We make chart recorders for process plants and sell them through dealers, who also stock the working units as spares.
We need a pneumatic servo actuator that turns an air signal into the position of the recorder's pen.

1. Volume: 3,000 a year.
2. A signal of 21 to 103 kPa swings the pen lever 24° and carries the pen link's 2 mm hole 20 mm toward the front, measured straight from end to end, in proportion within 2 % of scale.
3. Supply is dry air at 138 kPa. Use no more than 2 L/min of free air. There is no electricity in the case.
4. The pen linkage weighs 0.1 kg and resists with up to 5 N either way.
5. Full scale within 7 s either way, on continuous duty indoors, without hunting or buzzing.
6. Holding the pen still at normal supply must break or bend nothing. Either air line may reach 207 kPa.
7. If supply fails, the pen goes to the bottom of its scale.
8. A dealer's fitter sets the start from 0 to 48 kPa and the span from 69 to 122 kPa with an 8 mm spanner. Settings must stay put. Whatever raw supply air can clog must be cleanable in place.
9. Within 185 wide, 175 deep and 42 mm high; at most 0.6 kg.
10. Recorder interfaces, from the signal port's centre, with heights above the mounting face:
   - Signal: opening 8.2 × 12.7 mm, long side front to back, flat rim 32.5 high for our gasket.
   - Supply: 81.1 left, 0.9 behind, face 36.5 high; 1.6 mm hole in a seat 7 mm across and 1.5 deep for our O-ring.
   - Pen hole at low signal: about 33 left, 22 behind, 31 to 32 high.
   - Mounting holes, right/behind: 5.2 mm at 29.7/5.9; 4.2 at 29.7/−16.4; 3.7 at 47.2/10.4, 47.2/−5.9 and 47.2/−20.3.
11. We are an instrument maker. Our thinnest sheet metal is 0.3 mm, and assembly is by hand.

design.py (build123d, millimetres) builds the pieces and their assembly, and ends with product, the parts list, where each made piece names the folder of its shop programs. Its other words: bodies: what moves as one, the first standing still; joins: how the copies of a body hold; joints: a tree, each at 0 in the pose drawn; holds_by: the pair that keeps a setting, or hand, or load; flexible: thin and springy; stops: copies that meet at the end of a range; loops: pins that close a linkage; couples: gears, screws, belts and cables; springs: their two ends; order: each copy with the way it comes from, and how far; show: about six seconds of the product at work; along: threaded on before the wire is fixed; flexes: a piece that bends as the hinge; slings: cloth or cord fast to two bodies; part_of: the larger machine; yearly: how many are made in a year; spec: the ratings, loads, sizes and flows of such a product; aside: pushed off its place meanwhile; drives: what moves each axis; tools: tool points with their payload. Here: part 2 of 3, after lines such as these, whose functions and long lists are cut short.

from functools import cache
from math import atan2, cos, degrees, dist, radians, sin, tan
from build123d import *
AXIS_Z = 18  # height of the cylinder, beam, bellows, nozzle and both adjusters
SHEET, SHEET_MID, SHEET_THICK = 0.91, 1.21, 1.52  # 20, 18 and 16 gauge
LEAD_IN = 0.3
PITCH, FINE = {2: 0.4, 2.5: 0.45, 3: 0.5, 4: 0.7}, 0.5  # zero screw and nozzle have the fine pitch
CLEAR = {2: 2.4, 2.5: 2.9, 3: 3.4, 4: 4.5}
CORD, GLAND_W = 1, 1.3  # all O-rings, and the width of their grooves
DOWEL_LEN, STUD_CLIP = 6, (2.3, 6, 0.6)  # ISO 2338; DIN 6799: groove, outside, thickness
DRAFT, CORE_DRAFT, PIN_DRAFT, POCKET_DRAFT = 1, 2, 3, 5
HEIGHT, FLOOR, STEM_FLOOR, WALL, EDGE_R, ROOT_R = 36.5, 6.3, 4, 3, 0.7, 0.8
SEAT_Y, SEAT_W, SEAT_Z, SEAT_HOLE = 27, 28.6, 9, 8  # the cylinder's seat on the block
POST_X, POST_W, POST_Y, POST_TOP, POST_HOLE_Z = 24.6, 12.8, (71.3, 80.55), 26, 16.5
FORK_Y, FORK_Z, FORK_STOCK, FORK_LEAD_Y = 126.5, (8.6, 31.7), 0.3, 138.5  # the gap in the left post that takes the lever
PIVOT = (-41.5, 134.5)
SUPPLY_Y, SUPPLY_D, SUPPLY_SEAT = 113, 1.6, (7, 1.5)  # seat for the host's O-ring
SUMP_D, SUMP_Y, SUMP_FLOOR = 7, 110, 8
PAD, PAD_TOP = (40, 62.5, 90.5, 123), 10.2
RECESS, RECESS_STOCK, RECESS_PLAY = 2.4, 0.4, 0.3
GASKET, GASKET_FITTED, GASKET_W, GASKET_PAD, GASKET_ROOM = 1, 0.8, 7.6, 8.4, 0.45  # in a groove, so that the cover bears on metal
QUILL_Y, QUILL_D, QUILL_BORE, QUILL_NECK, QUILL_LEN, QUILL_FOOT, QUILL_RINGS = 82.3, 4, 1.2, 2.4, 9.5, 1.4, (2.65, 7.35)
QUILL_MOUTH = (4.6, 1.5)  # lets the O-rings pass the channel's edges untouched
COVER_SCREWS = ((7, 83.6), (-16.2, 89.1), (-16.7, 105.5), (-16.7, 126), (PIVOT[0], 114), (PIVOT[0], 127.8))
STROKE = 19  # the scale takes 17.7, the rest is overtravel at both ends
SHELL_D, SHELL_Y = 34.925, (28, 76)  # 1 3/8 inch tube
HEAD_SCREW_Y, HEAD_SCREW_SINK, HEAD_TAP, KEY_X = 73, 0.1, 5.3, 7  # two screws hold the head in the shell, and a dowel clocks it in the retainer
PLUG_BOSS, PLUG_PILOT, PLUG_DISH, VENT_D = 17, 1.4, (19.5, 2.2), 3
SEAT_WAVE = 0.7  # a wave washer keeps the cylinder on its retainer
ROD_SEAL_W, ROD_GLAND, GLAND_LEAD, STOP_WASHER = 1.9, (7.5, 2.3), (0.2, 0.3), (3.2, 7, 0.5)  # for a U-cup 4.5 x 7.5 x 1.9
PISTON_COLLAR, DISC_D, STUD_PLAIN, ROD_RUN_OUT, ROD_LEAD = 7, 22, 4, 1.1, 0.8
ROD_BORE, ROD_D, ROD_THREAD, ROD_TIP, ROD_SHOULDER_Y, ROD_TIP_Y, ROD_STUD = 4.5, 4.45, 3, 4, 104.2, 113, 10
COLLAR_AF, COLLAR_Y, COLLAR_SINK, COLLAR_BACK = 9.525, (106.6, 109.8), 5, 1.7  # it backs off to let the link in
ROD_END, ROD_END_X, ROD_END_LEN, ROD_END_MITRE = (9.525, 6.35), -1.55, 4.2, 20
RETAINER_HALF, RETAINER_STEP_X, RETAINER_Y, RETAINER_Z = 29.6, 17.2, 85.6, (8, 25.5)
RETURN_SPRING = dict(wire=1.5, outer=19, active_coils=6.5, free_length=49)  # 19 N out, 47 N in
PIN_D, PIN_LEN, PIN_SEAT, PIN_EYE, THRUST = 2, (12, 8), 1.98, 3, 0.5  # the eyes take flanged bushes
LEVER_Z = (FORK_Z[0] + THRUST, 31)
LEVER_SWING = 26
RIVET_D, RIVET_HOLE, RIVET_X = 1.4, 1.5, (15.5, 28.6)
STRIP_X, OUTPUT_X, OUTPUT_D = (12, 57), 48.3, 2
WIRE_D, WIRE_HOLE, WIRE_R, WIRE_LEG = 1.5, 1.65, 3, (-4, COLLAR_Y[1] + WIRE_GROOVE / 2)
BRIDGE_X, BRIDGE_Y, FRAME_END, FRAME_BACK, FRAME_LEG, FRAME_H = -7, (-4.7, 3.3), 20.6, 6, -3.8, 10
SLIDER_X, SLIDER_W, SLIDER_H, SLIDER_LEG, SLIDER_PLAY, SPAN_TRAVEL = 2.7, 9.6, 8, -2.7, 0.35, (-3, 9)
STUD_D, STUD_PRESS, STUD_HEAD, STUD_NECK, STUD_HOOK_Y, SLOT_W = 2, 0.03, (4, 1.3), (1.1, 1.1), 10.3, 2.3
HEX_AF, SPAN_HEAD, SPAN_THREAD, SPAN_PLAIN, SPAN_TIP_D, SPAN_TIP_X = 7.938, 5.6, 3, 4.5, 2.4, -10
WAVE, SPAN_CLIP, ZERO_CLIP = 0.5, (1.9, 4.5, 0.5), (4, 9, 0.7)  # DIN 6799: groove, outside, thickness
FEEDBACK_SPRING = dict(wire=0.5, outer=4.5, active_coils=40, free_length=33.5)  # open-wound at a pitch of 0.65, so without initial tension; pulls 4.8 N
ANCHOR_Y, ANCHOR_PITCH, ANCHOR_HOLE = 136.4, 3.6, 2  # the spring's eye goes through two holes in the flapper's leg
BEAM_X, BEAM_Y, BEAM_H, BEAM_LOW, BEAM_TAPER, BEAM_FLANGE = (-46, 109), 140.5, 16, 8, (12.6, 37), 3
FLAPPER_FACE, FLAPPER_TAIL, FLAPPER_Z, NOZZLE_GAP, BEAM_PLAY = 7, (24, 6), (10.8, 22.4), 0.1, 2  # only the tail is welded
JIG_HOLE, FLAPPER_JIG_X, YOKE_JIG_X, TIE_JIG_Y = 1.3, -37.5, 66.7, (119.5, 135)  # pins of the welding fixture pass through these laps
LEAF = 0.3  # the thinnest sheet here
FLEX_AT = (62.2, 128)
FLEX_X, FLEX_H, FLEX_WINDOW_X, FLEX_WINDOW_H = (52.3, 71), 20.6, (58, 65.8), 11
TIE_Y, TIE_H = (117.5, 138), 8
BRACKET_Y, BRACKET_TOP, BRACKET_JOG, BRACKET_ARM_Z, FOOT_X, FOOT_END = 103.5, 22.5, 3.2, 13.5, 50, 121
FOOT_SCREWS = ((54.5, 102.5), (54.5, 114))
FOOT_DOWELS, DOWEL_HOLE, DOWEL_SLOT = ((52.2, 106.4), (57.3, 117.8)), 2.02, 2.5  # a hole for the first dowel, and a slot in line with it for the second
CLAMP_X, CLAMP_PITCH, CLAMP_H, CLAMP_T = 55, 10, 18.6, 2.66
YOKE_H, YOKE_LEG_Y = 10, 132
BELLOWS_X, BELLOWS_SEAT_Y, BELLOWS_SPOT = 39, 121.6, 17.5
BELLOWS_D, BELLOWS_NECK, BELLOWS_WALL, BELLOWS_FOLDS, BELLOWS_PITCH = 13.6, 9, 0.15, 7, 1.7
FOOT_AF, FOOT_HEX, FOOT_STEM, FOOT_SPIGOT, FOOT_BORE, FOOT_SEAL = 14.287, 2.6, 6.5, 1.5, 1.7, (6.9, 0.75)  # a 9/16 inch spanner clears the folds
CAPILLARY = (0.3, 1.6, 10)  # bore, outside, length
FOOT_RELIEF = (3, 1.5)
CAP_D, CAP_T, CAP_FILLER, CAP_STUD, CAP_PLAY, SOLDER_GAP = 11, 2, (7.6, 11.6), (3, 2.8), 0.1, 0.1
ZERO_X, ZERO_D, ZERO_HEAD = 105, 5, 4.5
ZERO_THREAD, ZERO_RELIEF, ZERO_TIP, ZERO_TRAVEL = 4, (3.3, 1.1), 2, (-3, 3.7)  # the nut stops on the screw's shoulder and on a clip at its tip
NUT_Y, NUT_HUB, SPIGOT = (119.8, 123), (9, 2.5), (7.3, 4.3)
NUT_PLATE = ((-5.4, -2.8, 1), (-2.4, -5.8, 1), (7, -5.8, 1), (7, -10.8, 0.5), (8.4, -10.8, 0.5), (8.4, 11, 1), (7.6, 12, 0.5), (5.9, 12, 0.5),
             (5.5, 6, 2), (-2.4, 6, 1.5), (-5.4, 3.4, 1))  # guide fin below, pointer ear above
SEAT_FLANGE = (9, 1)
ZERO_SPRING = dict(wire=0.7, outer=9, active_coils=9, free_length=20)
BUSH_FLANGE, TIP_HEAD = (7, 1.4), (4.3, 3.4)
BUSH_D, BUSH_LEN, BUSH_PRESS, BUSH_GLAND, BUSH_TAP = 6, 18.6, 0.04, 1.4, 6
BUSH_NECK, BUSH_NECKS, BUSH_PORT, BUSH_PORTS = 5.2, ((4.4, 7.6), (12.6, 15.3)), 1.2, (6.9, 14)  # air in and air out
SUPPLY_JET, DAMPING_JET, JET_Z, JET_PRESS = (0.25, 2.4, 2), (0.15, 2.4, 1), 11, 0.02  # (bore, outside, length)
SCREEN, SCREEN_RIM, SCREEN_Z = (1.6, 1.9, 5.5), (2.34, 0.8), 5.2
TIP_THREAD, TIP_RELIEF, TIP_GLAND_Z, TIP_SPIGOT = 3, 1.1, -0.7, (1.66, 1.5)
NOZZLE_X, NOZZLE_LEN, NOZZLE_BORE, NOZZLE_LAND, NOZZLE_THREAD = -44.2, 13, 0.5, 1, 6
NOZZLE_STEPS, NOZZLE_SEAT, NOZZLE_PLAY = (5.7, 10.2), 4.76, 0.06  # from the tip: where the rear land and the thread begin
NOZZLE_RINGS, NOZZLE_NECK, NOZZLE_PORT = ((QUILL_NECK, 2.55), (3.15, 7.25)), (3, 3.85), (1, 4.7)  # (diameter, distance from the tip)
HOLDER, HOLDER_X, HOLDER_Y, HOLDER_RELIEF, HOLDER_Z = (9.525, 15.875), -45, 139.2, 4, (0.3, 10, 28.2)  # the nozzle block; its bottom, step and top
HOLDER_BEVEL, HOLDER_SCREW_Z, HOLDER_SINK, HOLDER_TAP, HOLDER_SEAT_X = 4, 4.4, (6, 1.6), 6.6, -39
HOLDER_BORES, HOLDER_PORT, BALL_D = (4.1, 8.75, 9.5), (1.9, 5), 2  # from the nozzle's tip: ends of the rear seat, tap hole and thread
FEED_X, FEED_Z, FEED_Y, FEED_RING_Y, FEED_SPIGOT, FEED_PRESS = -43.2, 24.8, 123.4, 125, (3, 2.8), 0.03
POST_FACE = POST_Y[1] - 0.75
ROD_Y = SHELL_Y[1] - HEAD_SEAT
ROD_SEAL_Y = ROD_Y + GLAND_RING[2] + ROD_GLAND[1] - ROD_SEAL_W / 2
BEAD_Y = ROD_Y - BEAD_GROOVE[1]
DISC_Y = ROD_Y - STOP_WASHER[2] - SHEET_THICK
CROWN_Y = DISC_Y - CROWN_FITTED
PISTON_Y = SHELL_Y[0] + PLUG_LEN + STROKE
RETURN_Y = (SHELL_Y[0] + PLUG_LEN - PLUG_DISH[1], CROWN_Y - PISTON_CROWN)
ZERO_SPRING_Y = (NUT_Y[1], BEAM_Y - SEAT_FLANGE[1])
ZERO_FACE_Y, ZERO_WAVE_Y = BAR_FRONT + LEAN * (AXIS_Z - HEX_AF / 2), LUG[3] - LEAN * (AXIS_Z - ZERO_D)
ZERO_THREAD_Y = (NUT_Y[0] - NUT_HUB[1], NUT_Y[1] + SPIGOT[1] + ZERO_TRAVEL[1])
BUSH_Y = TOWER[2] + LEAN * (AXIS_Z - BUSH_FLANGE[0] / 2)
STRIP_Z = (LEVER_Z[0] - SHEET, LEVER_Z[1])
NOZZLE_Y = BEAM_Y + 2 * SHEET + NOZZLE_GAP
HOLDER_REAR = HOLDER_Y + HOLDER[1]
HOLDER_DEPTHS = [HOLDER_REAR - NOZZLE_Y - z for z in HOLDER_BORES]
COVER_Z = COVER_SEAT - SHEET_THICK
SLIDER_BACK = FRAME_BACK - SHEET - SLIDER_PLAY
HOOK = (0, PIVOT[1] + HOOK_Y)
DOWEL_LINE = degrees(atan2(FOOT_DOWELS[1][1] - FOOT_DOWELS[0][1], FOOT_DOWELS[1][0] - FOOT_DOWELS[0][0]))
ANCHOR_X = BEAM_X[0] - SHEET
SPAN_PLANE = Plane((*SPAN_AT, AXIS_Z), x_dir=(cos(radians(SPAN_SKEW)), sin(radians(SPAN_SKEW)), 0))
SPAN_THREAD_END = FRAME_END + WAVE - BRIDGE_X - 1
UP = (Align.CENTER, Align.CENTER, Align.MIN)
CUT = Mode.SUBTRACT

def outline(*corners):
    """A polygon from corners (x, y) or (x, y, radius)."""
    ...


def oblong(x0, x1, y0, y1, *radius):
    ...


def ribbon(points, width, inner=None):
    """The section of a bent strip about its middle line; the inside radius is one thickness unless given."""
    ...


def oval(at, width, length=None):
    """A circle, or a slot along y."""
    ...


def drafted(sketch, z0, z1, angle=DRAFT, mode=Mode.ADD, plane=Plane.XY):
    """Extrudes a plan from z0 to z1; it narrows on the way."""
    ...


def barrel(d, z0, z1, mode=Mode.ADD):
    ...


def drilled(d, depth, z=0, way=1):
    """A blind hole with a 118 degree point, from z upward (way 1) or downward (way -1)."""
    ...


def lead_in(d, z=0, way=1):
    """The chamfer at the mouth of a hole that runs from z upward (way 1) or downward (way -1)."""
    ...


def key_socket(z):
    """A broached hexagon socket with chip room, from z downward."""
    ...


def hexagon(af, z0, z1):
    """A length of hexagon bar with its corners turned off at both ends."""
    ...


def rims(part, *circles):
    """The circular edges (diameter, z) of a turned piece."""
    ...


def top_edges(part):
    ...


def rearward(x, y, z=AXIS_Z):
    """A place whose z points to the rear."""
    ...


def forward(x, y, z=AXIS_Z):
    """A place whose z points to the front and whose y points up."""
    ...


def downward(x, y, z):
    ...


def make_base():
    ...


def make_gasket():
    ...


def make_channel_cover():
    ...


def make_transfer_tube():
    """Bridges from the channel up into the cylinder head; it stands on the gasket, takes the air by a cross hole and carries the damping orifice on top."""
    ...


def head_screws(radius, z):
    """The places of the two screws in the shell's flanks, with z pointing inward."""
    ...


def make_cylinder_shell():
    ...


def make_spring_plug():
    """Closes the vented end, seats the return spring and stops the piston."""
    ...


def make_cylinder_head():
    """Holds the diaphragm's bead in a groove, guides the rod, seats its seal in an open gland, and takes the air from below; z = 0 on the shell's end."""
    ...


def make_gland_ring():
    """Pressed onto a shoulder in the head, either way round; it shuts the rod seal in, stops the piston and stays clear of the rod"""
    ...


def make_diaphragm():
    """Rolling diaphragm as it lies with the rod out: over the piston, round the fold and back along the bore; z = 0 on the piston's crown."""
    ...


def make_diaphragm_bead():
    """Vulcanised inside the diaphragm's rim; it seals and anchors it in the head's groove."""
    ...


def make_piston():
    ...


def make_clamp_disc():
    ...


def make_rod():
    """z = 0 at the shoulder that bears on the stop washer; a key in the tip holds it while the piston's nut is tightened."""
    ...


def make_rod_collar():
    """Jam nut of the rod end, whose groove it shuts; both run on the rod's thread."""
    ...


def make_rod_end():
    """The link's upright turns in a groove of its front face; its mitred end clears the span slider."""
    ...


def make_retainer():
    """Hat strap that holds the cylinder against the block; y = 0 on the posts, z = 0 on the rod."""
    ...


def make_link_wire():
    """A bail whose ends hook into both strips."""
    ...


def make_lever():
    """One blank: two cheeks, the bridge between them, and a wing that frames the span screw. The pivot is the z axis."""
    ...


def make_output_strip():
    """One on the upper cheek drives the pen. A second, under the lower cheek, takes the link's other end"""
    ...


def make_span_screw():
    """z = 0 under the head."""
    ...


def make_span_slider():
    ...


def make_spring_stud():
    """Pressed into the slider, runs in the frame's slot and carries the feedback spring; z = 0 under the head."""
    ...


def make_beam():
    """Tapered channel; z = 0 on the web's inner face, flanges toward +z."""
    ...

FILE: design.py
def make_flapper():
    """Faces the nozzle; its leg anchors the feedback spring, and its edges stop the beam forward, up and down. The origin is its inner corner"""
    back = BEAM_Y + SHEET
    with BuildPart() as flapper:
        angle = ribbon(((FLAPPER_FACE, SHEET / 2), (-SHEET / 2, SHEET / 2), (-SHEET / 2, FORK_Y + BEAM_PLAY - back)), SHEET)
        extrude(Plane.XY.offset(FLAPPER_Z[0] - AXIS_Z) * angle, FLAPPER_Z[1] - FLAPPER_Z[0])
        extrude(oblong(FLAPPER_FACE, FLAPPER_TAIL[0], 0, SHEET), FLAPPER_TAIL[1] / 2, both=True)
        with Locations(rearward(FLAPPER_JIG_X - ANCHOR_X, 0, 0)):
            Hole(JIG_HOLE / 2)
        with BuildSketch(Plane.YZ), Locations((ANCHOR_Y - back, 0)), GridLocations(0, ANCHOR_PITCH, 1, 2):
            Circle(ANCHOR_HOLE / 2)
        extrude(amount=-SHEET, mode=CUT)
    return flapper.part


def make_cross_flexure():
    """Leaf along the beam; the origin is on the pivot line."""
    with BuildPart() as leaf:
        extrude(oblong(*[x - FLEX_AT[0] for x in FLEX_X], -FLEX_H / 2, FLEX_H / 2, 0.4), LEAF)
        extrude(oblong(*[x - FLEX_AT[0] for x in FLEX_WINDOW_X], -FLEX_WINDOW_H / 2, FLEX_WINDOW_H / 2, 0.8), LEAF, mode=CUT)
        with Locations((CLAMP_X - FLEX_AT[0], 0)), GridLocations(0, CLAMP_PITCH, 1, 2):
            Hole(CLEAR[2] / 2)
    return leaf.part


def make_tie_flexure():
    """Leaf across the beam, through the window of the other; it carries the bellows' thrust."""
    with BuildPart() as leaf:
        extrude(oblong(*[y - FLEX_AT[1] for y in TIE_Y], -TIE_H / 2, TIE_H / 2, 0.4), LEAF)
        with Locations(*[(y - FLEX_AT[1], 0) for y in TIE_JIG_Y]):
            Hole(JIG_HOLE / 2)
    return leaf.part


def make_clamp_plate():
    half = CLAMP_X - FLEX_X[0]
    with BuildPart() as plate:
        extrude(oblong(-half, half, -CLAMP_H / 2, CLAMP_H / 2, 0.4), CLAMP_T)
        with GridLocations(0, CLAMP_PITCH, 1, 2):
            Hole(1)
    return plate.part


def make_flexure_bracket():
    """Foot, wall and a joggled flange; the origin is on the pivot line, z = 0 on the pad."""
    wall = -(LEAF + SHEET) / 2
    front, end, toe, edge = BRACKET_Y - FLEX_AT[1], FOOT_END - FLEX_AT[1], FOOT_X - FLEX_AT[0], FLEX_X[0] - FLEX_AT[0]
    screws, dowels = [[(x - FLEX_AT[0], y - FLEX_AT[1]) for x, y in places] for places in (FOOT_SCREWS, FOOT_DOWELS)]
    with BuildPart() as bracket:
        extrude(Plane.XZ.offset(-end) * ribbon(((toe, SHEET / 2), (wall, SHEET / 2), (wall, BRACKET_TOP - PAD_TOP)), SHEET), end - front)
        tongue = screws[0][0] - toe
        extrude(oblong(toe, toe + 2 * tongue, screws[0][1] - tongue, screws[1][1], tongue - 0.5), SHEET)
        arm = ribbon(((wall, front), (wall, wall - BRACKET_JOG), (wall - BRACKET_JOG, wall), (edge, wall)), SHEET)
        extrude(Plane.XY.offset(BRACKET_ARM_Z - PAD_TOP) * arm, BRACKET_TOP - BRACKET_ARM_Z)
        with Locations(forward(CLAMP_X - FLEX_AT[0], wall, AXIS_Z - PAD_TOP)):
            Box(2 * (CLAMP_X - FLEX_X[0]), FLEX_H, SHEET)
            with GridLocations(0, CLAMP_PITCH, 1, 2):
                barrel(CLEAR[2], -SHEET, SHEET, CUT)
        with Locations(*screws):
            barrel(CLEAR[4], 0, SHEET, CUT)
        with BuildSketch():
            with Locations(dowels[0]):
                Circle(DOWEL_HOLE / 2)
            with Locations(dowels[1]):
                SlotOverall(DOWEL_SLOT, DOWEL_HOLE, rotation=DOWEL_LINE)
        extrude(amount=SHEET, mode=CUT)
        with Locations(Location((wall, TIE_JIG_Y[0] - FLEX_AT[1], AXIS_Z - PAD_TOP), (0, 90, 0))):
            barrel(JIG_HOLE, -SHEET, SHEET, CUT)
    return bracket.part


def make_beam_yoke():
    """Joins both flexures to the beam; the origin is on the pivot line."""
    near, back, right = (LEAF + SHEET_MID) / 2, BEAM_Y - FLEX_AT[1] - SHEET_MID / 2, FLEX_X[1] - FLEX_AT[0] - SHEET_MID / 2
    lip = FLEX_WINDOW_X[1] - FLEX_AT[0]
    with BuildPart() as yoke:
        extrude(ribbon(((near, YOKE_LEG_Y - FLEX_AT[1]), (near, back), (right, back), (right, near), (lip, near)), SHEET_MID), YOKE_H / 2, both=True)
        with Locations(rearward(YOKE_JIG_X - FLEX_AT[0], back, 0), Location((near, TIE_JIG_Y[1] - FLEX_AT[1], 0), (0, 90, 0))):
            barrel(JIG_HOLE, -SHEET_MID, SHEET_MID, CUT)
    return yoke.part


def make_bellows_foot():
    """z = 0 on the boss."""
    spigot = BELLOWS_NECK - SOLDER_GAP
    with BuildPart() as foot:
        add(hexagon(FOOT_AF, 0, FOOT_HEX))
        barrel(FOOT_RELIEF[0], -FOOT_STEM, 0)
        barrel(4, -FOOT_STEM, -FOOT_RELIEF[1])
        barrel(spigot, FOOT_HEX, FOOT_HEX + FOOT_SPIGOT)
        Hole(FOOT_BORE / 2)
        chamfer(rims(foot, (4, -FOOT_STEM), (spigot, FOOT_HEX + FOOT_SPIGOT)), LEAD_IN)
    return foot.part


def make_bellows_cap():
    """z = 0 on the beam, which always presses on it; a clip keeps its stud there, so that nothing twists the bellows. The filler stiffens the air cushion that damps the beam."""
    spigot, groove = BELLOWS_NECK - SOLDER_GAP, -SHEET - CAP_PLAY
    with BuildPart() as cap:
        barrel(CAP_STUD[0], -CAP_STUD[1], 0)
        barrel(CAP_STUD[0], groove - STUD_CLIP[2] - 0.1, groove, CUT)
        barrel(STUD_CLIP[0], -CAP_STUD[1], 0)  # groove for E-clip DIN 6799 2.3
        barrel(CAP_D, 0, CAP_T)
        barrel(spigot, CAP_T, CAP_T + FOOT_SPIGOT)
        barrel(CAP_FILLER[0], CAP_T, CAP_T + CAP_FILLER[1])
        chamfer(rims(cap, (CAP_STUD[0], -CAP_STUD[1]), (CAP_D, 0), (spigot, CAP_T + FOOT_SPIGOT), (CAP_FILLER[0], CAP_T + CAP_FILLER[1])), LEAD_IN)
    return cap.part


def make_spring_seat():
    top = SEAT_FLANGE[1] + SPIGOT[1]
    with BuildPart() as seat:
        barrel(SEAT_FLANGE[0], 0, SEAT_FLANGE[1])
        barrel(SPIGOT[0], 0, top)
        Hole(2.5 / 2)
        chamfer(rims(seat, (SPIGOT[0], top)), 2 * LEAD_IN)
    return seat.part


def make_zero_screw():
    """z = 0 under the head."""
    groove, shoulder, stop = [y - ZERO_FACE_Y for y in (ZERO_WAVE_Y + WAVE, *ZERO_THREAD_Y)]
    with BuildPart() as screw:
        add(hexagon(HEX_AF, -ZERO_HEAD, 0))
        barrel(ZERO_D, 0, groove)
        barrel(ZERO_CLIP[0], 0, shoulder)  # groove for E-clip DIN 6799 4
        barrel(ZERO_D, groove + ZERO_CLIP[2] + 0.05, shoulder)
        barrel(ZERO_RELIEF[0], shoulder, stop)
        barrel(ZERO_THREAD, shoulder + ZERO_RELIEF[1], stop)
        barrel(STUD_CLIP[0], stop, stop + ZERO_TIP)  # groove for E-clip DIN 6799 2.3
        barrel(ZERO_RELIEF[0], stop + STUD_CLIP[2] + 0.1, stop + ZERO_TIP)
        chamfer(rims(screw, (ZERO_RELIEF[0], stop + ZERO_TIP), (ZERO_THREAD, stop)), (ZERO_THREAD - ZERO_RELIEF[0]) / 2)
    return screw.part


def zero_nut_moulding():
    """z = 0 on the spring's seat, toward the front; the tap's hole and the recess for the screw's shoulder are cored."""
    plate = NUT_Y[1] - NUT_Y[0]
    with BuildPart() as nut:
        drafted(outline(*NUT_PLATE), 0, plate)
        drafted(oval((0, 0), NUT_HUB[0]), plate, plate + NUT_HUB[1], CORE_DRAFT)
        fillet([*top_edges(nut), *rims(nut, (NUT_HUB[0], plate))], EDGE_R)
        drafted(oval((0, 0), SPIGOT[0]), 0, -SPIGOT[1], CORE_DRAFT)
        drafted(oval((0, 0), ZERO_THREAD - 0.8), -SPIGOT[1], plate + NUT_HUB[1], mode=CUT)
        drafted(oval((0, 0), ZERO_D + 0.4), plate + NUT_HUB[1], plate + NUT_HUB[1] + ZERO_TRAVEL[0], mode=CUT)
    return nut.part


def make_zero_nut():
    with BuildPart() as nut:
        add(zero_nut_moulding())
        Hole(ZERO_THREAD / 2)
    return nut.part


# Restrictor and nozzle

def make_restrictor_bush():
    """Lines the left post; z = 0 under the flange. Supply air enters by the first neck, passes screen and orifice, and leaves by the second."""
    with BuildPart() as bush:
        barrel(BUSH_D + BUSH_PRESS, 0, BUSH_LEN)
        for neck in BUSH_NECKS:
            barrel(BUSH_FLANGE[0], *neck, CUT)
        barrel(BUSH_NECK, 0, BUSH_LEN)
        barrel(BUSH_FLANGE[0], -BUSH_FLANGE[1], 0)
        fillet(rims(bush, (BUSH_FLANGE[0], -BUSH_FLANGE[1])), 0.8)
        chamfer(rims(bush, (BUSH_D + BUSH_PRESS, BUSH_LEN)), LEAD_IN)
        drilled(SUPPLY_D, BUSH_PORTS[1] + 1)
        barrel(SUPPLY_JET[1] - JET_PRESS, 0, JET_Z + SUPPLY_JET[2], CUT)
        barrel(TIP_THREAD - PITCH[TIP_THREAD], 0, SCREEN_Z + SCREEN[2] - SCREEN_RIM[1], CUT)
        barrel(TIP_THREAD, 0, BUSH_TAP, CUT)
        barrel(QUILL_D, -BUSH_FLANGE[1], BUSH_GLAND, CUT)
        with Locations((0, 0, -BUSH_FLANGE[1])):
            Cone(QUILL_D / 2 + LEAD_IN, QUILL_D / 2, LEAD_IN / tan(radians(30)), align=UP, mode=CUT)
        with Locations(*[rearward(0, 0, z) for z in BUSH_PORTS]):
            Hole(BUSH_PORT / 2)
    return bush.part


def make_cleaning_plug():
    """White screw plug, turned by the fingers; z as in the bush. It carries the screen out with it and leaves the orifice open to a cleaning wire."""
    mouth = -BUSH_FLANGE[1]
    with BuildPart() as plug:
        barrel(TIP_HEAD[0], mouth - TIP_HEAD[1], mouth)
        fillet(rims(plug, (TIP_HEAD[0], mouth - TIP_HEAD[1])), 0.5)
        barrel(QUILL_D - 0.1, mouth, TIP_GLAND_Z)
        barrel(QUILL_NECK, mouth, SCREEN_Z)
        barrel(QUILL_D - 0.1, TIP_GLAND_Z + GLAND_W, BUSH_GLAND)
        barrel(TIP_THREAD, BUSH_GLAND + TIP_RELIEF, SCREEN_Z)
        barrel(TIP_SPIGOT[0], SCREEN_Z, SCREEN_Z + TIP_SPIGOT[1])
        chamfer(rims(plug, (TIP_THREAD, SCREEN_Z), (TIP_SPIGOT[0], SCREEN_Z + TIP_SPIGOT[1])), LEAD_IN)
    return plug.part


def make_feed_tube():
    """Pressed into the nozzle block, it runs over the beam and plugs into the post, which clocks the block; z = 0 on its nose"""
    body, shoulder, gland = QUILL_D - 0.1, HOLDER_Y + HOLDER_RELIEF - FEED_Y, FEED_RING_Y - FEED_Y
    with BuildPart() as tube:
        barrel(body, 0, shoulder)
        barrel(QUILL_D, gland - GLAND_W / 2, gland + GLAND_W / 2, CUT)
        barrel(QUILL_NECK, 0, shoulder)
        barrel(FEED_SPIGOT[0] + FEED_PRESS, shoulder, shoulder + FEED_SPIGOT[1])
        Hole(QUILL_BORE / 2)
        chamfer(rims(tube, (body, 0), (FEED_SPIGOT[0] + FEED_PRESS, shoulder + FEED_SPIGOT[1])), LEAD_IN)
    return tube.part


def make_nozzle_block():
    """Stands behind the beam on a milled seat of the left post, and holds the nozzle square; its step is the beam's lower stop. y = 0 on the seat"""
    (width, rear), (bottom, step, top) = HOLDER, HOLDER_Z
    seat, core, thread_depth = HOLDER_DEPTHS
    with BuildPart() as block:
        side = outline((0, bottom), (rear, bottom), (rear, top - HOLDER_BEVEL), (rear - HOLDER_BEVEL, top), (HOLDER_RELIEF, top), (HOLDER_RELIEF, step), (0, step))
        extrude(Plane.YZ * side, width / 2, both=True)
        with Locations(forward(0, rear, HOLDER_SCREW_Z)):
            Hole(CLEAR[3] / 2)
            barrel(HOLDER_SINK[0], 0, HOLDER_SINK[1], CUT)
        with Locations(forward(NOZZLE_X - HOLDER_X, rear)):
            Hole(QUILL_D / 2)
            barrel(NOZZLE_SEAT, 0, seat - 0.5, CUT)
            drilled(QUILL_MOUTH[0], seat)
            drilled(NOZZLE_THREAD - FINE, core)
            barrel(NOZZLE_THREAD, 0, thread_depth, CUT)
        with Locations(rearward(FEED_X - HOLDER_X, HOLDER_RELIEF, FEED_Z)):
            barrel(FEED_SPIGOT[0], 0, FEED_SPIGOT[1] + 0.2, CUT)
            drilled(FEED_SPIGOT[0] - 0.2, FEED_SPIGOT[1] + 1)
            lead_in(FEED_SPIGOT[0] - LEAD_IN)
        with Locations((NOZZLE_X - HOLDER_X, NOZZLE_Y + HOLDER_PORT[1] - HOLDER_Y)):
            barrel(HOLDER_PORT[0], AXIS_Z, top, CUT)
    return block.part


def make_nozzle():
    """Screws into its block to set the gap, and out for cleaning; it takes the air between two O-rings, whose drag keeps the setting. z = 0 on the land"""
    front = QUILL_D - NOZZLE_PLAY
    with BuildPart() as nozzle:
        barrel(front, 0, NOZZLE_NECK[1])
        chamfer(rims(nozzle, (front, 0)), (front - NOZZLE_LAND) / 2)
        barrel(NOZZLE_NECK[0], NOZZLE_NECK[1], NOZZLE_STEPS[0])
        barrel(NOZZLE_SEAT - NOZZLE_PLAY, *NOZZLE_STEPS)
        barrel(NOZZLE_THREAD, NOZZLE_STEPS[1], NOZZLE_LEN)
        chamfer(rims(nozzle, (NOZZLE_THREAD, NOZZLE_STEPS[1]), (NOZZLE_THREAD, NOZZLE_LEN)), LEAD_IN)
        for neck, z in NOZZLE_RINGS:
            revolve(Plane.XZ * oblong(neck / 2, NOZZLE_THREAD / 2, z - GLAND_W / 2, z + GLAND_W / 2), Axis.Z, mode=CUT)
        barrel(NOZZLE_BORE, 0, NOZZLE_PORT[1], CUT)
        with Locations(rearward(0, 0, NOZZLE_PORT[1])):
            Hole(NOZZLE_PORT[0] / 2)
        key_socket(NOZZLE_LEN)
    return nozzle.part



SPAN = Pos(*PIVOT) * SPAN_PLANE.location
SPRING_FROM = Vector(ANCHOR_X - SHEET - FEEDBACK_SPRING["wire"], ANCHOR_Y, AXIS_Z)
SPRING_TO = (SPAN * Pos(SLIDER_X + (STUD_NECK[0] + FEEDBACK_SPRING["wire"]) / 2, STUD_HOOK_Y)).position
FEEDBACK_FITTED = (SPRING_TO - SPRING_FROM).length


def ring(bore, outside, height):
    with BuildPart() as part:
        barrel(outside, 0, height)
        Hole(bore / 2)
    return part.part


def coil(spring, length):
    return ring(spring["outer"] - 2 * spring["wire"], spring["outer"], length)


def make_return_spring():
    return coil(RETURN_SPRING, RETURN_Y[1] - RETURN_Y[0])


def make_zero_spring():
    return coil(ZERO_SPRING, ZERO_SPRING_Y[1] - ZERO_SPRING_Y[0])


def make_feedback_spring():
    return coil(FEEDBACK_SPRING, FEEDBACK_FITTED)


# Bought parts

def make_bellows():
    length, neck, crest = BEAM_Y - CAP_T - BELLOWS_SEAT_Y - FOOT_HEX, (BELLOWS_NECK + BELLOWS_WALL) / 2, (BELLOWS_D - BELLOWS_WALL) / 2
    first = (length - (BELLOWS_FOLDS - 0.5) * BELLOWS_PITCH) / 2
    folds = [(r, first + (k + step) * BELLOWS_PITCH) for k in range(BELLOWS_FOLDS) for r, step in ((neck, 0), (crest, 0), (crest, 0.5), (neck, 0.5))]
    with BuildPart() as bellows:
        revolve(Plane.XZ * ribbon([(neck, 0), *folds, (neck, length)], BELLOWS_WALL, 0.3), Axis.Z)
    return bellows.part


def make_screen():
    """A mesh sleeve; its rim slides in the bore before the orifice."""
    with BuildPart() as screen:
        barrel(SCREEN[1], 0, SCREEN[2])
        barrel(SCREEN_RIM[0], SCREEN[2] - SCREEN_RIM[1], SCREEN[2])
        chamfer(rims(screen, (SCREEN_RIM[0], SCREEN[2])), 0.15)
        Hole(SCREEN[0] / 2)
        with Locations(*[(0, 0, TIP_SPIGOT[1] + 0.6 + k) for k in range(3)]), PolarLocations(0, 2, angular_range=180):
            Box(SCREEN_RIM[0], 0.8, 0.8, mode=CUT)
    return screen.part


def make_rod_seal():
    """U-cup with its lips spread as they are when free, toward -z."""
    inner, outer, half, spread, lip = ROD_D / 2, ROD_GLAND[0] / 2, ROD_SEAL_W / 2, 0.15, 0.45
    with BuildPart() as seal:
        revolve(Plane.XZ * outline((inner + 0.1, half), (outer - 0.1, half), (outer + spread, -half), (outer + spread - lip, -half),
                                   ((inner + outer) / 2, 0.2), (inner - spread + lip, -half), (inner - spread, -half)), Axis.Z)
    return seal.part


def make_pivot_bush():
    """z = 0 under the flange."""
    with BuildPart() as bush:
        barrel(5, -THRUST, 0)
        barrel(PIN_EYE + 0.06, 0, 1.5)
        Hole((PIN_D + 0.05) / 2)
        lead_in(PIN_D, -THRUST)
    return bush.part


def make_pan_screw(d, length, slotted=False):
    """ISO 7045, or with a slot."""
    across, high = {2: (4, 1.6), 2.5: (5, 2.1), 3: (5.6, 2.4), 4: (8, 3.1)}[d]
    with BuildPart() as screw:
        barrel(across, 0, high)
        fillet(rims(screw, (across, high)), 0.55 * high)
        barrel(d, -length, 0)
        chamfer(rims(screw, (d, -length)), 0.12 * d)
        with Locations((0, 0, high)), PolarLocations(0, 1 if slotted else 2, angular_range=180):
            Box(across if slotted else d, d / 4, 1.1 * high, mode=CUT)
    return screw.part


def make_cover_screw():
    """ISO 10642 M2 x 6."""
    with BuildPart() as screw:
        revolve(Plane.XZ * outline((0, 0), (2.24, 0), (1, -1.24), (1, -5.8), (0.8, -6), (0, -6)), Axis.Z)
        with BuildSketch():
            RegularPolygon(0.65, 6, major_radius=False)
        extrude(amount=-0.88, mode=CUT)
    return screw.part


def make_piston_nut():
    """ISO 10511 M3."""
    with BuildPart() as nut:
        add(hexagon(5.5, 0, 2.4))
        barrel(5.2, 0, 4)
        Hole(ROD_THREAD / 2)
    return nut.part


def make_rivet():
    with BuildPart() as rivet:
        with BuildSketch(Plane.XZ):
            with Locations((0, 0), (0, -2 * SHEET)):
                Ellipse(0.875 * RIVET_D, 0.6 * RIVET_D)
            add(oblong(-RIVET_D, RIVET_D, -2 * SHEET, 0), mode=CUT)
            add(oblong(0, RIVET_D / 2, -2 * SHEET, 0))
            split(bisect_by=Plane.YZ)
        revolve(axis=Axis.Z)
    return rivet.part


def make_pin(length):
    """ISO 2338."""
    with BuildPart() as pin:
        barrel(PIN_D, 0, length)
        chamfer(pin.edges().filter_by(GeomType.CIRCLE), 0.2)
    return pin.part


def make_clip(groove, outside, thickness):
    """DIN 6799."""
    with BuildPart() as clip:
        add(ring(groove, outside, thickness))
        extrude(oblong(0, outside, -0.42 * groove, 0.42 * groove), thickness, mode=CUT)
    return clip.part


def make_ball():
    with BuildPart() as ball:
        Sphere(BALL_D / 2)
    return ball.part


def make_o_ring(bore):
    with BuildPart() as seal:
        Torus((bore + CORD) / 2, CORD / 2)
    return seal.part


if __name__ == "__main__":
    link_angle = degrees(atan2(HOOK[1] - WIRE_LEG[1], HOOK[0] - WIRE_LEG[0]))
    assembly = Compound(children=[
        Location() * make_base(),  # Base-1
        Location((0, 0, RECESS - GASKET_FITTED / 2 - GASKET / 2)) * make_gasket(),  # Gasket-1
        Location((0, 0, COVER_Z)) * make_channel_cover(),  # Channel cover-1
        *[downward(x, y, COVER_Z) * make_cover_screw() for x, y in COVER_SCREWS],  # Cover screw
        Location((0, QUILL_Y, RECESS)) * make_transfer_tube(),  # Transfer tube-1
        *[Location((0, QUILL_Y, RECESS + z)) * make_o_ring(QUILL_NECK) for z in QUILL_RINGS],  # Port O-ring
        rearward(0, SHELL_Y[0]) * make_cylinder_shell(),  # Cylinder shell-1
        rearward(0, SHELL_Y[0]) * make_spring_plug(),  # Spring plug-1
        rearward(0, SEAT_Y) * ring(8, 15, SEAT_WAVE),  # Seat wave washer-1
        rearward(0, SHELL_Y[1]) * make_cylinder_head(),  # Cylinder head-1
        *[rearward(0, HEAD_SCREW_Y) * place * Rot(180, 0, 0) * make_cover_screw() for place in head_screws(SHELL_D / 2 - HEAD_SCREW_SINK, 0)],  # Head screw
        forward(KEY_X, RETAINER_Y + SHEET_THICK) * make_pin(DOWEL_LEN),  # Head dowel-1
        rearward(0, ROD_SEAL_Y) * make_rod_seal(),  # Rod seal-1
        rearward(0, ROD_Y) * make_gland_ring(),  # Gland ring-1
        rearward(0, CROWN_Y) * make_diaphragm(),  # Diaphragm-1
        rearward(0, BEAD_Y) * make_diaphragm_bead(),  # Diaphragm bead-1
        rearward(0, PISTON_Y) * make_piston(),  # Piston-1
        rearward(0, DISC_Y - GLAND_W / 2) * make_o_ring(ROD_THREAD),  # Piston O-ring-1
        forward(0, RETURN_Y[1]) * make_piston_nut(),  # Piston nut-1
        rearward(0, DISC_Y) * make_clamp_disc(),  # Clamp disc-1

        forward(0, ROD_Y) * ring(*STOP_WASHER),  # Stop washer-1
        rearward(0, RETURN_Y[0]) * make_return_spring(),  # Return spring-1
        rearward(0, ROD_Y) * make_rod(),  # Rod-1
        rearward(0, COLLAR_Y[0]) * make_rod_collar(),  # Rod collar-1
        Location((0, COLLAR_Y[1], AXIS_Z)) * make_rod_end(),  # Rod end-1
        Location((0, POST_FACE, AXIS_Z)) * make_retainer(),  # Retainer-1
        *[rearward(x, POST_FACE + SHEET_THICK, POST_HOLE_Z) * make_pan_screw(3, 8) for x in (-POST_X, POST_X)],  # Retainer screw
        Location((*WIRE_LEG, STRIP_Z[0] + SHEET / 2), (0, 0, link_angle)) * make_link_wire(),  # Link wire-1
        Location((*PIVOT, 0)) * make_lever(),  # Lever-1
        *[Location((*PIVOT, z)) * make_output_strip() for z in STRIP_Z[::-1]],  # Output strip
        *[Location((PIVOT[0] + x, PIVOT[1], z + SHEET)) * make_rivet() for z in (STRIP_Z[1], LEVER_Z[0]) for x in RIVET_X],  # Rivet
        Location((*PIVOT, 0)) * make_pin(PIN_LEN[0]),  # Lower pivot pin-1
        Location((*PIVOT, HEIGHT - PIN_LEN[1])) * make_pin(PIN_LEN[1]),  # Upper pivot pin-1
        *[place * make_pivot_bush() for place in (Location((*PIVOT, LEVER_Z[0])), downward(*PIVOT, LEVER_Z[1]))],  # Pivot bush
        SPAN * Location((FRAME_END + WAVE, 0, 0), (0, -90, 15)) * make_span_screw(),  # Span screw-1
        SPAN * Location((FRAME_END, 0, 0), (0, 90, 0)) * ring(3.2, 7, WAVE),  # Span wave washer-1
        SPAN * Location((BRIDGE_X - SHEET, 0, 0), (0, -90, 90)) * make_clip(*SPAN_CLIP),  # Span clip-1
        SPAN * Location((SLIDER_X, 0, 0)) * make_span_slider(),  # Span slider-1
        SPAN * rearward(SLIDER_X, SLIDER_BACK - SHEET_MID, 0) * make_spring_stud(),  # Spring stud-1
        Location(Plane(SPRING_FROM, x_dir=(0, 0, -1), z_dir=SPRING_TO - SPRING_FROM)) * make_feedback_spring(),  # Feedback spring-1
        forward(0, BEAM_Y) * make_beam(),  # Beam-1
        Location((ANCHOR_X, BEAM_Y + SHEET, AXIS_Z)) * make_flapper(),  # Flapper-1
        Location((*FLEX_AT, AXIS_Z)) * make_beam_yoke(),  # Beam yoke-1
        forward(FLEX_AT[0], FLEX_AT[1] + LEAF / 2) * make_cross_flexure(),  # Cross flexure-1
        Location((FLEX_AT[0] - LEAF / 2, FLEX_AT[1], AXIS_Z), (90, 90, 0)) * make_tie_flexure(),  # Tie flexure-1
        Location((*FLEX_AT, PAD_TOP)) * make_flexure_bracket(),  # Flexure bracket-1
        rearward(CLAMP_X, FLEX_AT[1] + LEAF / 2) * make_clamp_plate(),  # Clamp plate-1
        *[forward(CLAMP_X, FLEX_AT[1] - LEAF / 2 - SHEET, AXIS_Z + side * CLAMP_PITCH / 2) * make_pan_screw(2, 4) for side in (-1, 1)],  # Flexure screw
        *[Location((x, y, PAD_TOP + SHEET)) * ring(4.3, 9, 0.8) for x, y in FOOT_SCREWS],  # Bracket washer
        *[Location((x, y, PAD_TOP + SHEET + 0.8), (0, 0, 65)) * make_pan_screw(4, 8, slotted=True) for x, y in FOOT_SCREWS],  # Bracket screw
        *[downward(x, y, PAD_TOP + SHEET) * make_pin(DOWEL_LEN) for x, y in FOOT_DOWELS],  # Bracket dowel
        rearward(BELLOWS_X, BELLOWS_SEAT_Y - FOOT_SEAL[1] / 2) * make_o_ring(ROD_BORE),  # Bellows O-ring-1
        rearward(BELLOWS_X, BELLOWS_SEAT_Y) * make_bellows_foot(),  # Bellows foot-1
        rearward(BELLOWS_X, BELLOWS_SEAT_Y + FOOT_HEX) * make_bellows(),  # Bellows-1
        rearward(BELLOWS_X, BELLOWS_SEAT_Y - FOOT_STEM - 1) * ring(*CAPILLARY),  # Capillary-1
        forward(BELLOWS_X, BEAM_Y) * make_bellows_cap(),  # Bellows cap-1
        rearward(BELLOWS_X, BEAM_Y + SHEET + CAP_PLAY) * Rot(0, 0, 90) * make_clip(*STUD_CLIP),  # Cap clip-1
        forward(ZERO_X, BEAM_Y) * make_spring_seat(),  # Spring seat-1
        rearward(ZERO_X, BEAM_Y + SHEET) * make_pan_screw(2.5, 5),  # Beam screw-1
        rearward(ZERO_X, ZERO_FACE_Y) * Rot(0, 0, 30) * make_zero_screw(),  # Zero screw-1
        rearward(ZERO_X, ZERO_WAVE_Y) * ring(5.3, 10, WAVE),  # Zero wave washer-1
        rearward(ZERO_X, ZERO_WAVE_Y + WAVE) * Rot(0, 0, 90) * make_clip(*ZERO_CLIP),  # Zero clip-1
        forward(ZERO_X, NUT_Y[1]) * make_zero_nut(),  # Zero nut-1
        rearward(ZERO_X, ZERO_THREAD_Y[1]) * Rot(0, 0, 90) * make_clip(*STUD_CLIP),  # Stop clip-1
        rearward(ZERO_X, ZERO_SPRING_Y[0]) * make_zero_spring(),  # Zero spring-1
        rearward(PIVOT[0], BUSH_Y) * make_restrictor_bush(),  # Restrictor bush-1
        rearward(PIVOT[0], BUSH_Y) * make_cleaning_plug(),  # Cleaning plug-1
        rearward(PIVOT[0], BUSH_Y + TIP_GLAND_Z + GLAND_W / 2) * make_o_ring(QUILL_NECK),  # Port O-ring-3
        rearward(PIVOT[0], BUSH_Y + JET_Z) * ring(*SUPPLY_JET),  # Supply orifice-1
        rearward(PIVOT[0], BUSH_Y + SCREEN_Z) * make_screen(),  # Inlet screen-1
        downward(0, QUILL_Y, RECESS + QUILL_LEN) * ring(*DAMPING_JET),  # Damping orifice-1
        Location((HOLDER_X, HOLDER_Y, 0)) * make_nozzle_block(),  # Nozzle block-1
        Location((NOZZLE_X, NOZZLE_Y + HOLDER_PORT[1], HOLDER_Z[2] - BALL_D / 2)) * make_ball(),  # Sealing ball-1
        rearward(HOLDER_X, HOLDER_REAR - HOLDER_SINK[1], HOLDER_SCREW_Z) * make_pan_screw(3, 20),  # Block screw-1
        rearward(FEED_X, FEED_Y, FEED_Z) * make_feed_tube(),  # Feed tube-1
        rearward(FEED_X, FEED_RING_Y, FEED_Z) * make_o_ring(QUILL_NECK),  # Port O-ring-4
        rearward(NOZZLE_X, NOZZLE_Y) * make_nozzle(),  # Nozzle-1
        rearward(NOZZLE_X, NOZZLE_Y + NOZZLE_RINGS[0][1]) * make_o_ring(QUILL_NECK),  # Port O-ring-5
        rearward(NOZZLE_X, NOZZLE_Y + NOZZLE_RINGS[1][1]) * make_o_ring(NOZZLE_RINGS[1][0]),  # Nozzle O-ring-1
    ])


def made(name, material, finish, **more):
    return {name: {"folder": name.lower().replace(" ", "_"), "material": material, "finish": finish, **more}}


def thread(male, d, start, end, pitch=None):
    """A thread between two heights on the piece's z axis, or between two points."""
    start, end = [list(p) if isinstance(p, tuple) else [0, 0, p] for p in (start, end)]
    return {"male": male, "d": d, "pitch": pitch or PITCH[d], "from": start, "to": end}


def copies(name, *numbers):
    return [f"{name}-{k}" for k in numbers]


def put(what, way, travel):
    return {"put": what if isinstance(what, list) else [what], "from": way, "travel": travel}


STAINLESS, HARD_STRIP, BRASS, ALLOY = "stainless steel 304", "stainless spring steel 301", "brass C360", "aluminium 6061-T6"
ABOVE, BELOW, FRONT, BEHIND = [0, 0, 1], [0, 0, -1], [0, -1, 0], [0, 1, 0]
SPAN_WAY, SPAN_FRONT = list(SPAN_PLANE.x_dir), list(-SPAN_PLANE.y_dir)
SUPPLY_PORT = [PIVOT[0], SUPPLY_Y, HEIGHT - SUPPLY_SEAT[1] - 1]
BEAM_RANGE = [-degrees(NOZZLE_GAP / (FLEX_AT[0] - NOZZLE_X)), degrees(BEAM_PLAY / (FLEX_AT[0] - ANCHOR_X + SHEET))]

product = {
    "name": "Pneumatic servo",
    "part_of": "pneumatic chart recorder",
    "yearly": 3000,
    "pieces": {
        **made("Base", "aluminium A380", "#7d7f7c cast aluminium", threads=[thread(False, 4, (BELLOWS_X, BELLOWS_SEAT_Y, AXIS_Z), (BELLOWS_X, SUMP_Y + SUMP_D / 2, AXIS_Z))]),
        **made("Gasket", "rubber CR", "black rubber"),
        **made("Channel cover", STAINLESS, "stainless steel"),
        **made("Transfer tube", BRASS, "brass"),
        **made("Cylinder shell", ALLOY, "aluminium"),
        **made("Spring plug", ALLOY, "aluminium"),
        **made("Cylinder head", ALLOY, "black anodised aluminium"),
        **made("Gland ring", BRASS, "brass"),
        **made("Diaphragm", "fabric", "black rubber"),
        **made("Diaphragm bead", "rubber NBR", "black rubber"),
        **made("Piston", ALLOY, "aluminium"),
        **made("Clamp disc", "aluminium 5052-H32", "aluminium"),
        **made("Return spring", "spring steel", "blackened steel"),
        **made("Rod", BRASS, "brass", threads=[thread(True, ROD_THREAD, -ROD_STUD, -STUD_PLAIN), thread(True, ROD_TIP, ROD_TIP_Y - ROD_Y, ROD_SHOULDER_Y - ROD_Y + ROD_RUN_OUT)]),
        **made("Rod collar", BRASS, "brass", threads=[thread(False, ROD_TIP, 0, COLLAR_Y[1] - COLLAR_Y[0])]),
        **made("Rod end", "free-cutting steel 11SMnPb30", "blackened steel", threads=[thread(False, ROD_TIP, (0, 0, 0), (0, ROD_END_LEN, 0))]),
        **made("Retainer", "steel DC01", "nickel"),
        **made("Link wire", "spring steel", "nickel"),
        **made("Lever", "steel C45", "nickel"),
        **made("Output strip", HARD_STRIP, "stainless steel"),
        **made("Span screw", "stainless steel 303", "stainless steel", threads=[thread(True, SPAN_THREAD, SPAN_THREAD_END, SPAN_PLAIN)]),
        **made("Span slider", "steel DC01", "nickel", threads=[thread(False, SPAN_THREAD, (s * SLIDER_W / 2, 0, 0), (s * (SLIDER_W / 2 - SHEET_MID), 0, 0)) for s in (-1, 1)]),
        **made("Spring stud", "stainless steel 303", "stainless steel"),
        **made("Feedback spring", "spring steel", "blackened steel"),
        **made("Beam", STAINLESS, "stainless steel"),
        **made("Flapper", STAINLESS, "stainless steel"),
        **made("Beam yoke", STAINLESS, "stainless steel"),
        **made("Cross flexure", HARD_STRIP, "stainless steel", flexible=True),
        **made("Tie flexure", HARD_STRIP, "stainless steel", flexible=True),
        **made("Flexure bracket", STAINLESS, "stainless steel"),
        **made("Clamp plate", STAINLESS, "stainless steel"),
        **made("Bellows foot", BRASS, "brass", threads=[thread(True, 4, -FOOT_STEM, -FOOT_RELIEF[1])]),
        **made("Bellows cap", BRASS, "brass"),
        **made("Spring seat", BRASS, "brass"),
        **made("Zero screw", "stainless steel 303", "stainless steel", threads=[thread(True, ZERO_THREAD, *[y - ZERO_FACE_Y for y in ZERO_THREAD_Y], FINE)]),
        **made("Zero nut", "acetal (POM)", "black plastic", threads=[thread(False, ZERO_THREAD, -SPIGOT[1], NUT_Y[1] - NUT_Y[0] + NUT_HUB[1] + ZERO_TRAVEL[0], FINE)]),
        **made("Zero spring", STAINLESS, "stainless steel"),
        **made("Restrictor bush", BRASS, "brass", threads=[thread(False, TIP_THREAD, BUSH_GLAND, BUSH_TAP)]),
        **made("Cleaning plug", "acetal (POM)", "white plastic", threads=[thread(True, TIP_THREAD, SCREEN_Z, BUSH_GLAND + TIP_RELIEF)]),
        **made("Feed tube", BRASS, "brass"),
        **made("Nozzle", BRASS, "brass", threads=[thread(True, NOZZLE_THREAD, NOZZLE_STEPS[1], NOZZLE_LEN, FINE)]),
        **made("Nozzle block", ALLOY, "aluminium", threads=[thread(False, NOZZLE_THREAD, *[(NOZZLE_X - HOLDER_X, HOLDER[1] - y, AXIS_Z) for y in (0, HOLDER_DEPTHS[2])], FINE)]),
        "Bellows": {"bought": "hydroformed bellows 13.6 x 9, 7 folds, 100 mm2, 8 N/mm, 3 bar", "material": "phosphor bronze", "finish": "brass", "grams": 1.5, "flexible": True},
        "Supply orifice": {"bought": "press-in jewel orifice 0.25, 2.4 x 2", "material": "brass", "finish": "brass", "grams": 0.1},
        "Damping orifice": {"bought": "press-in jewel orifice 0.15, 2.4 x 1", "material": "brass", "finish": "brass", "grams": 0.04},
        "Inlet screen": {"bought": "rimmed mesh filter sleeve 1.9 x 5.5, 40 micron", "material": "stainless steel", "finish": "stainless steel", "grams": 0.03},
        "Capillary": {"bought": "copper capillary tube 1.6 x 0.3 bore x 10", "material": "copper", "finish": "copper", "grams": 0.17},
        "Rod seal": {"bought": "low-friction pneumatic U-cup seal 4.5 x 7.5 x 1.9, greased", "material": "rubber NBR", "finish": "black rubber", "grams": 0.05},
        "Sealing ball": {"bought": f"BALL {BALL_D}"},
        "Head screw": {"bought": "ISO10642 M2x6"},
        "Block screw": {"bought": "ISO7045 M3x20"},
        "Cover screw": {"bought": "ISO10642 M2x6"},
        "Retainer screw": {"bought": "thread-rolling pan head screw DIN 7500 C M3x8", "material": "steel", "finish": "zinc steel", "grams": 0.7, "threads": [thread(True, 3, 0, -8, -PITCH[3])]},
        "Flexure screw": {"bought": "ISO7045 M2x4"},
        "Bracket screw": {"bought": "slotted round head screw M4x8", "material": "steel", "finish": "zinc steel", "grams": 1.6, "threads": [thread(True, 4, 0, -8)]},
        "Beam screw": {"bought": "ISO7045 M2.5x5"},
        "Piston nut": {"bought": "ISO10511 M3"},
        "Bracket washer": {"bought": "ISO7089 M4"},
        "Stop washer": {"bought": "ISO7089 M3"},
        "Pivot bush": {"bought": "flanged polymer plain bush 2 x 3 x 2, flange 5 x 0.5", "material": "acetal (POM)", "finish": "dark grey plastic", "grams": 0.02},
        "Seat wave washer": {"bought": "light wave spring washer 8 x 15 x 0.2, free height 1.6, 30 N at 0.7", "material": HARD_STRIP, "finish": "stainless steel", "grams": 0.2, "flexible": True},
        "Span wave washer": {"bought": "light wave spring washer 3.2 x 7 x 0.12, free height 1, 20 N at 0.5", "material": HARD_STRIP, "finish": "stainless steel", "grams": 0.03, "flexible": True},
        "Zero wave washer": {"bought": "light wave spring washer 5.3 x 10 x 0.15, free height 1, 20 N at 0.5", "material": HARD_STRIP, "finish": "stainless steel", "grams": 0.07, "flexible": True},
        "Span clip": {"bought": "DIN6799 1.9"},
        "Cap clip": {"bought": "DIN6799 2.3"},
        "Stop clip": {"bought": "DIN6799 2.3"},
        "Zero clip": {"bought": "DIN6799 4"},
        "Rivet": {"bought": f"RIVET {RIVET_D}x{2 * SHEET}"},
        "Lower pivot pin": {"bought": f"ISO2338 {PIN_D}x{PIN_LEN[0]}"},
        "Upper pivot pin": {"bought": f"ISO2338 {PIN_D}x{PIN_LEN[1]}"},
        "Head dowel": {"bought": f"ISO2338 {PIN_D}x{DOWEL_LEN}"},
        "Bracket dowel": {"bought": f"ISO2338 {PIN_D}x{DOWEL_LEN}"},
        "Port O-ring": {"bought": "ORING 2.4x1"},
        "Piston O-ring": {"bought": "ORING 3x1"},
        "Nozzle O-ring": {"bought": "ORING 3.15x1"},
        "Bellows O-ring": {"bought": "ORING 4.5x1"},
    },
    "bodies": {
        "frame": ["Base-1"],
        "piston": ["Piston-1", "Piston O-ring-1", "Piston nut-1", "Clamp disc-1", "Stop washer-1", "Rod-1", "Rod collar-1", "Rod end-1"],
        "link": ["Link wire-1"],
        "lever": ["Lever-1", *copies("Output strip", 1, 2), *copies("Rivet", 1, 2, 3, 4), *copies("Pivot bush", 1, 2), "Span wave washer-1"],
        "span screw": ["Span screw-1", "Span clip-1"],
        "slider": ["Span slider-1", "Spring stud-1"],
        "beam": ["Beam-1", "Flapper-1", "Beam yoke-1", "Bellows cap-1", "Cap clip-1", "Spring seat-1", "Beam screw-1"],
        "zero screw": ["Zero screw-1", "Zero clip-1", "Stop clip-1"],
        "zero nut": ["Zero nut-1"],
    },
    "joins": [
        ["Spring plug-1", "Cylinder shell-1", "press"], ["Head dowel-1", "Cylinder head-1", "press"], ["Gland ring-1", "Cylinder head-1", "press"], ["Spring stud-1", "Span slider-1", "press"],
        *[[part, "Base-1", "press"] for part in ("Lower pivot pin-1", "Upper pivot pin-1", "Restrictor bush-1", *copies("Bracket dowel", 1, 2))],
        *[[bush, "Lever-1", "press"] for bush in copies("Pivot bush", 1, 2)],
        # Bush, feed tube and ball hold air, and are pressed in wet with anaerobic sealant
        ["Supply orifice-1", "Restrictor bush-1", "press"], ["Inlet screen-1", "Cleaning plug-1", "press"], ["Damping orifice-1", "Transfer tube-1", "press"],
        ["Feed tube-1", "Nozzle block-1", "press"], ["Sealing ball-1", "Nozzle block-1", "press"], ["Diaphragm bead-1", "Diaphragm-1", "overmould"],
        # Soft solder, in a gauge that sets the length from foot to cap within 0.05. The bellows' other neck is soldered to its cap too, but that goes with the beam and is listed under "springs"
        ["Capillary-1", "Bellows foot-1", "solder"], ["Bellows-1", "Bellows foot-1", "solder"],
        # Laser spots of 0.8, shot from outside in a fixture that pins each lap and squares it on a ledge. They keep 1.5 from the leaves' roots and 10 from the nozzle.
        # The tie's other end is welded to the yoke too, but that goes with the beam and is listed under "springs"
        ["Flapper-1", "Beam-1", "weld"], ["Beam yoke-1", "Beam-1", "weld"], ["Cross flexure-1", "Beam yoke-1", "weld"],
        ["Tie flexure-1", "Flexure bracket-1", "weld"],
    ],
    "joints": [
        {"name": "stroke", "type": "slide", "on": "frame", "moves": "piston", "at": [0, ROD_SEAL_Y, AXIS_Z], "axis": FRONT, "range": [0, STROKE]},
        {"name": "link", "type": "hinge", "on": "piston", "moves": "link", "at": [*WIRE_LEG, AXIS_Z], "axis": ABOVE},
        {"name": "lever", "type": "hinge", "on": "frame", "moves": "lever", "at": [*PIVOT, AXIS_Z], "axis": BELOW, "range": [0, LEVER_SWING]},
        {"name": "beam", "type": "hinge", "on": "frame", "moves": "beam", "at": [*FLEX_AT, AXIS_Z], "axis": ABOVE, "range": BEAM_RANGE, "flexes": "Cross flexure-1", "holds_by": "load"},
        {"name": "span", "type": "hinge", "on": "lever", "moves": "span screw", "at": list(SPAN.position), "axis": SPAN_WAY,
         "range": [360 * s / PITCH[SPAN_THREAD] for s in (-SPAN_TRAVEL[1], -SPAN_TRAVEL[0])], "holds_by": ["Span wave washer-1", "Span screw-1"]},
        {"name": "slider", "type": "slide", "on": "lever", "moves": "slider", "at": list(SPAN.position), "axis": SPAN_WAY, "range": list(SPAN_TRAVEL)},
        {"name": "zero", "type": "hinge", "on": "frame", "moves": "zero screw", "at": [ZERO_X, ZERO_FACE_Y, AXIS_Z], "axis": BEHIND,
         "range": [360 * s / FINE for s in (-ZERO_TRAVEL[1], -ZERO_TRAVEL[0])], "holds_by": ["Zero wave washer-1", "Zero clip-1"]},
        {"name": "zero nut", "type": "slide", "on": "frame", "moves": "zero nut", "at": [ZERO_X, NUT_Y[1], AXIS_Z], "axis": BEHIND, "range": list(ZERO_TRAVEL)},
    ],
    "loops": [{"between": ["link", "lever"], "at": [*HOOK, LEVER_Z[1] + SHEET / 2], "axis": ABOVE}],
    "couples": [
        {"follows": "slider", "drive": "span", "ratio": -PITCH[SPAN_THREAD] / 360, "between": ["Span slider-1", "Span screw-1"]},
        {"follows": "zero nut", "drive": "zero", "ratio": -FINE / 360, "between": ["Zero nut-1", "Zero screw-1"]},
    ],
    "stops": [
        {"joint": "stroke", "at": 0, "between": ["Stop washer-1", "Gland ring-1"]},
        {"joint": "stroke", "at": STROKE, "between": ["Piston-1", "Spring plug-1"]},
        {"joint": "beam", "at": BEAM_RANGE[0], "between": ["Flapper-1", "Nozzle-1"]},
        {"joint": "beam", "at": BEAM_RANGE[1], "between": ["Flapper-1", "Base-1"]},
        {"joint": "zero nut", "at": ZERO_TRAVEL[0], "between": ["Zero nut-1", "Zero screw-1"]},
        {"joint": "zero nut", "at": ZERO_TRAVEL[1], "between": ["Zero nut-1", "Stop clip-1"]},
    ],
    # The diaphragm's crown goes with the piston, its bead stays in the shell, and the fold rolls between them
    "slings": [["Diaphragm-1", "frame", "piston"]],
    "springs": [
        {"copy": "Return spring-1", "from": ["frame", [0, RETURN_Y[0], AXIS_Z]], "to": ["piston", [0, RETURN_Y[1], AXIS_Z]]},
        {"copy": "Zero spring-1", "from": ["zero nut", [ZERO_X, ZERO_SPRING_Y[0], AXIS_Z]], "to": ["beam", [ZERO_X, ZERO_SPRING_Y[1], AXIS_Z]]},
        {"copy": "Feedback spring-1", "from": ["beam", list(SPRING_FROM)], "to": ["slider", list(SPRING_TO)]},
        # Bellows and tie are fast at both ends and flex; the tie is half of the beam's pivot and has no preload
        {"copy": "Bellows-1", "from": ["frame", [BELLOWS_X, BELLOWS_SEAT_Y + FOOT_HEX, AXIS_Z]], "to": ["beam", [BELLOWS_X, BEAM_Y - CAP_T, AXIS_Z]]},
        {"copy": "Tie flexure-1", "from": ["frame", [FLEX_AT[0], TIE_Y[0], AXIS_Z]], "to": ["beam", [FLEX_AT[0], TIE_Y[1], AXIS_Z]]},
    ],
    # 618 mm2 at 138 kPa give 85 N; the return spring takes 19 N with the rod out and 47 N with it in, and the rod's seal about 0.5 N.
    # A held pen stalls the cylinder at 66 N: the link's music wire then bears 1100 to 1300 MPa of 1600, and the rod's tip 220 of 310.
    "drives": [{"joint": "stroke", "by": ["Cylinder shell-1", "Piston-1"], "rated": 37, "peak": 66, "speed": 4.5, "brake": False}],
    "tools": [{"on": "Output strip-1", "at": [PIVOT[0] + OUTPUT_X, PIVOT[1], LEVER_Z[1] + SHEET], "payload_kg": 0.1}],
    "order": [
        {"put": ["Base-1"]},
        {"group": "restrictor", "steps": [{"put": ["Restrictor bush-1"]}, put("Supply orifice-1", FRONT, 16)]},
        put("@restrictor", FRONT, 22),
        {"group": "plug", "steps": [{"put": ["Cleaning plug-1"]}, put("Port O-ring-3", BEHIND, 10), put("Inlet screen-1", BEHIND, 5)]},
        put("@plug", FRONT, 15),
        {"group": "head", "steps": [{"put": ["Cylinder head-1"]}, put("Head dowel-1", BEHIND, 8), put("Rod seal-1", FRONT, 10), put("Gland ring-1", FRONT, 10)]},
        {"group": "diaphragm", "steps": [{"put": ["Diaphragm-1"]}, put("Diaphragm bead-1", BEHIND, 4)]},
        {"group": "plunger", "steps": [{"put": ["Piston-1"]}, put("Piston O-ring-1", BEHIND, 6), put("@diaphragm", BEHIND, 20), put("Clamp disc-1", BEHIND, 10),
                                       put("Stop washer-1", BEHIND, 10), put("Rod-1", BEHIND, 15), put("Piston nut-1", FRONT, 25), put("@head", BEHIND, 50)]},
        {"group": "cylinder", "steps": [{"put": ["Cylinder shell-1"]}, put("Spring plug-1", FRONT, 15), put("Return spring-1", BEHIND, 50), put("@plunger", BEHIND, 30),
                                        put("Head screw-1", [-1, 0, 0], 8), put("Head screw-2", [1, 0, 0], 8), put("Seat wave washer-1", FRONT, 5)]},
        {"put": ["@cylinder"], "path": [[0, PLUG_PILOT + 0.1, 0], [0, 0, 45]]},
        put("Retainer-1", BEHIND, 36),
        put(copies("Retainer screw", 1, 2), BEHIND, 12),
        {"group": "transfer", "steps": [{"put": ["Transfer tube-1"]}, put("Damping orifice-1", ABOVE, 4), put("Port O-ring-1", BELOW, 6), put("Port O-ring-2", ABOVE, 6)]},
        put("@transfer", BELOW, 15),
        put("Gasket-1", BELOW, 8),
        put("Channel cover-1", BELOW, 8),
        put(copies("Cover screw", *range(1, len(COVER_SCREWS) + 1)), BELOW, 10),
        put("Rod collar-1", BEHIND, 12),
        put("Rod end-1", BEHIND, 10),
        put("Bellows O-ring-1", BEHIND, 8),
        {"group": "bellows", "steps": [{"put": ["Bellows foot-1"]}, put("Capillary-1", FRONT, 12), put("Bellows-1", BEHIND, 6), put("Bellows cap-1", BEHIND, 15)]},
        put("@bellows", BEHIND, 30),
        put("Zero screw-1", FRONT, 55),
        put("Zero wave washer-1", BEHIND, 50),
        put("Zero clip-1", ABOVE, 15),
        put("Zero nut-1", BEHIND, 25),
        put("Stop clip-1", ABOVE, 15),
        {"group": "slider", "steps": [{"put": ["Span slider-1"]}, put("Spring stud-1", SPAN_FRONT, 18)]},
        {"group": "bail", "steps": [{"put": ["Link wire-1"]}, *[{"put": [strip], "along": "Link wire-1"} for strip in copies("Output strip", 1, 2)]]},
        {"group": "lever", "steps": [{"put": ["Lever-1"]}, put("Pivot bush-1", BELOW, 5), put("Pivot bush-2", ABOVE, 5), put("@bail", SPAN_WAY, 55),
                                     put(copies("Rivet", 1, 2), ABOVE, 8), put(copies("Rivet", 3, 4), BELOW, 8), put("@slider", SPAN_FRONT, 25),
                                     put("Span wave washer-1", SPAN_WAY, 5), put("Span screw-1", SPAN_WAY, 35), put("Span clip-1", SPAN_FRONT, 10)]},
        # With the collar backed off, the link's upright slips sideways into the rod end's groove
        {"put": ["@lever"], "path": [[0, -COLLAR_BACK, 0], [-4, 0, 0], [0, 35, 0]], "aside": {"Rod collar-1": [0, -COLLAR_BACK, 0]}},
        put("Lower pivot pin-1", BELOW, 15),
        put("Upper pivot pin-1", ABOVE, 12),
        put("Zero spring-1", BEHIND, 20),
        {"group": "beam", "steps": [{"put": ["Beam-1"]}, put("Flapper-1", BEHIND, 18), put("Beam yoke-1", FRONT, 8), put("Tie flexure-1", [-1, 0, 0], 5),
                                    put("Cross flexure-1", FRONT, 15), put("Flexure bracket-1", FRONT, 15), put("Clamp plate-1", ABOVE, 22),
                                    put(copies("Flexure screw", 1, 2), FRONT, 6), put("Spring seat-1", FRONT, 8), put("Beam screw-1", BEHIND, 8)]},
        put("@beam", BEHIND, 45),
        put(copies("Bracket dowel", 1, 2), ABOVE, 30),
        put(copies("Bracket washer", 1, 2), ABOVE, 28),
        put(copies("Bracket screw", 1, 2), ABOVE, 35),
        put("Cap clip-1", ABOVE, 15),
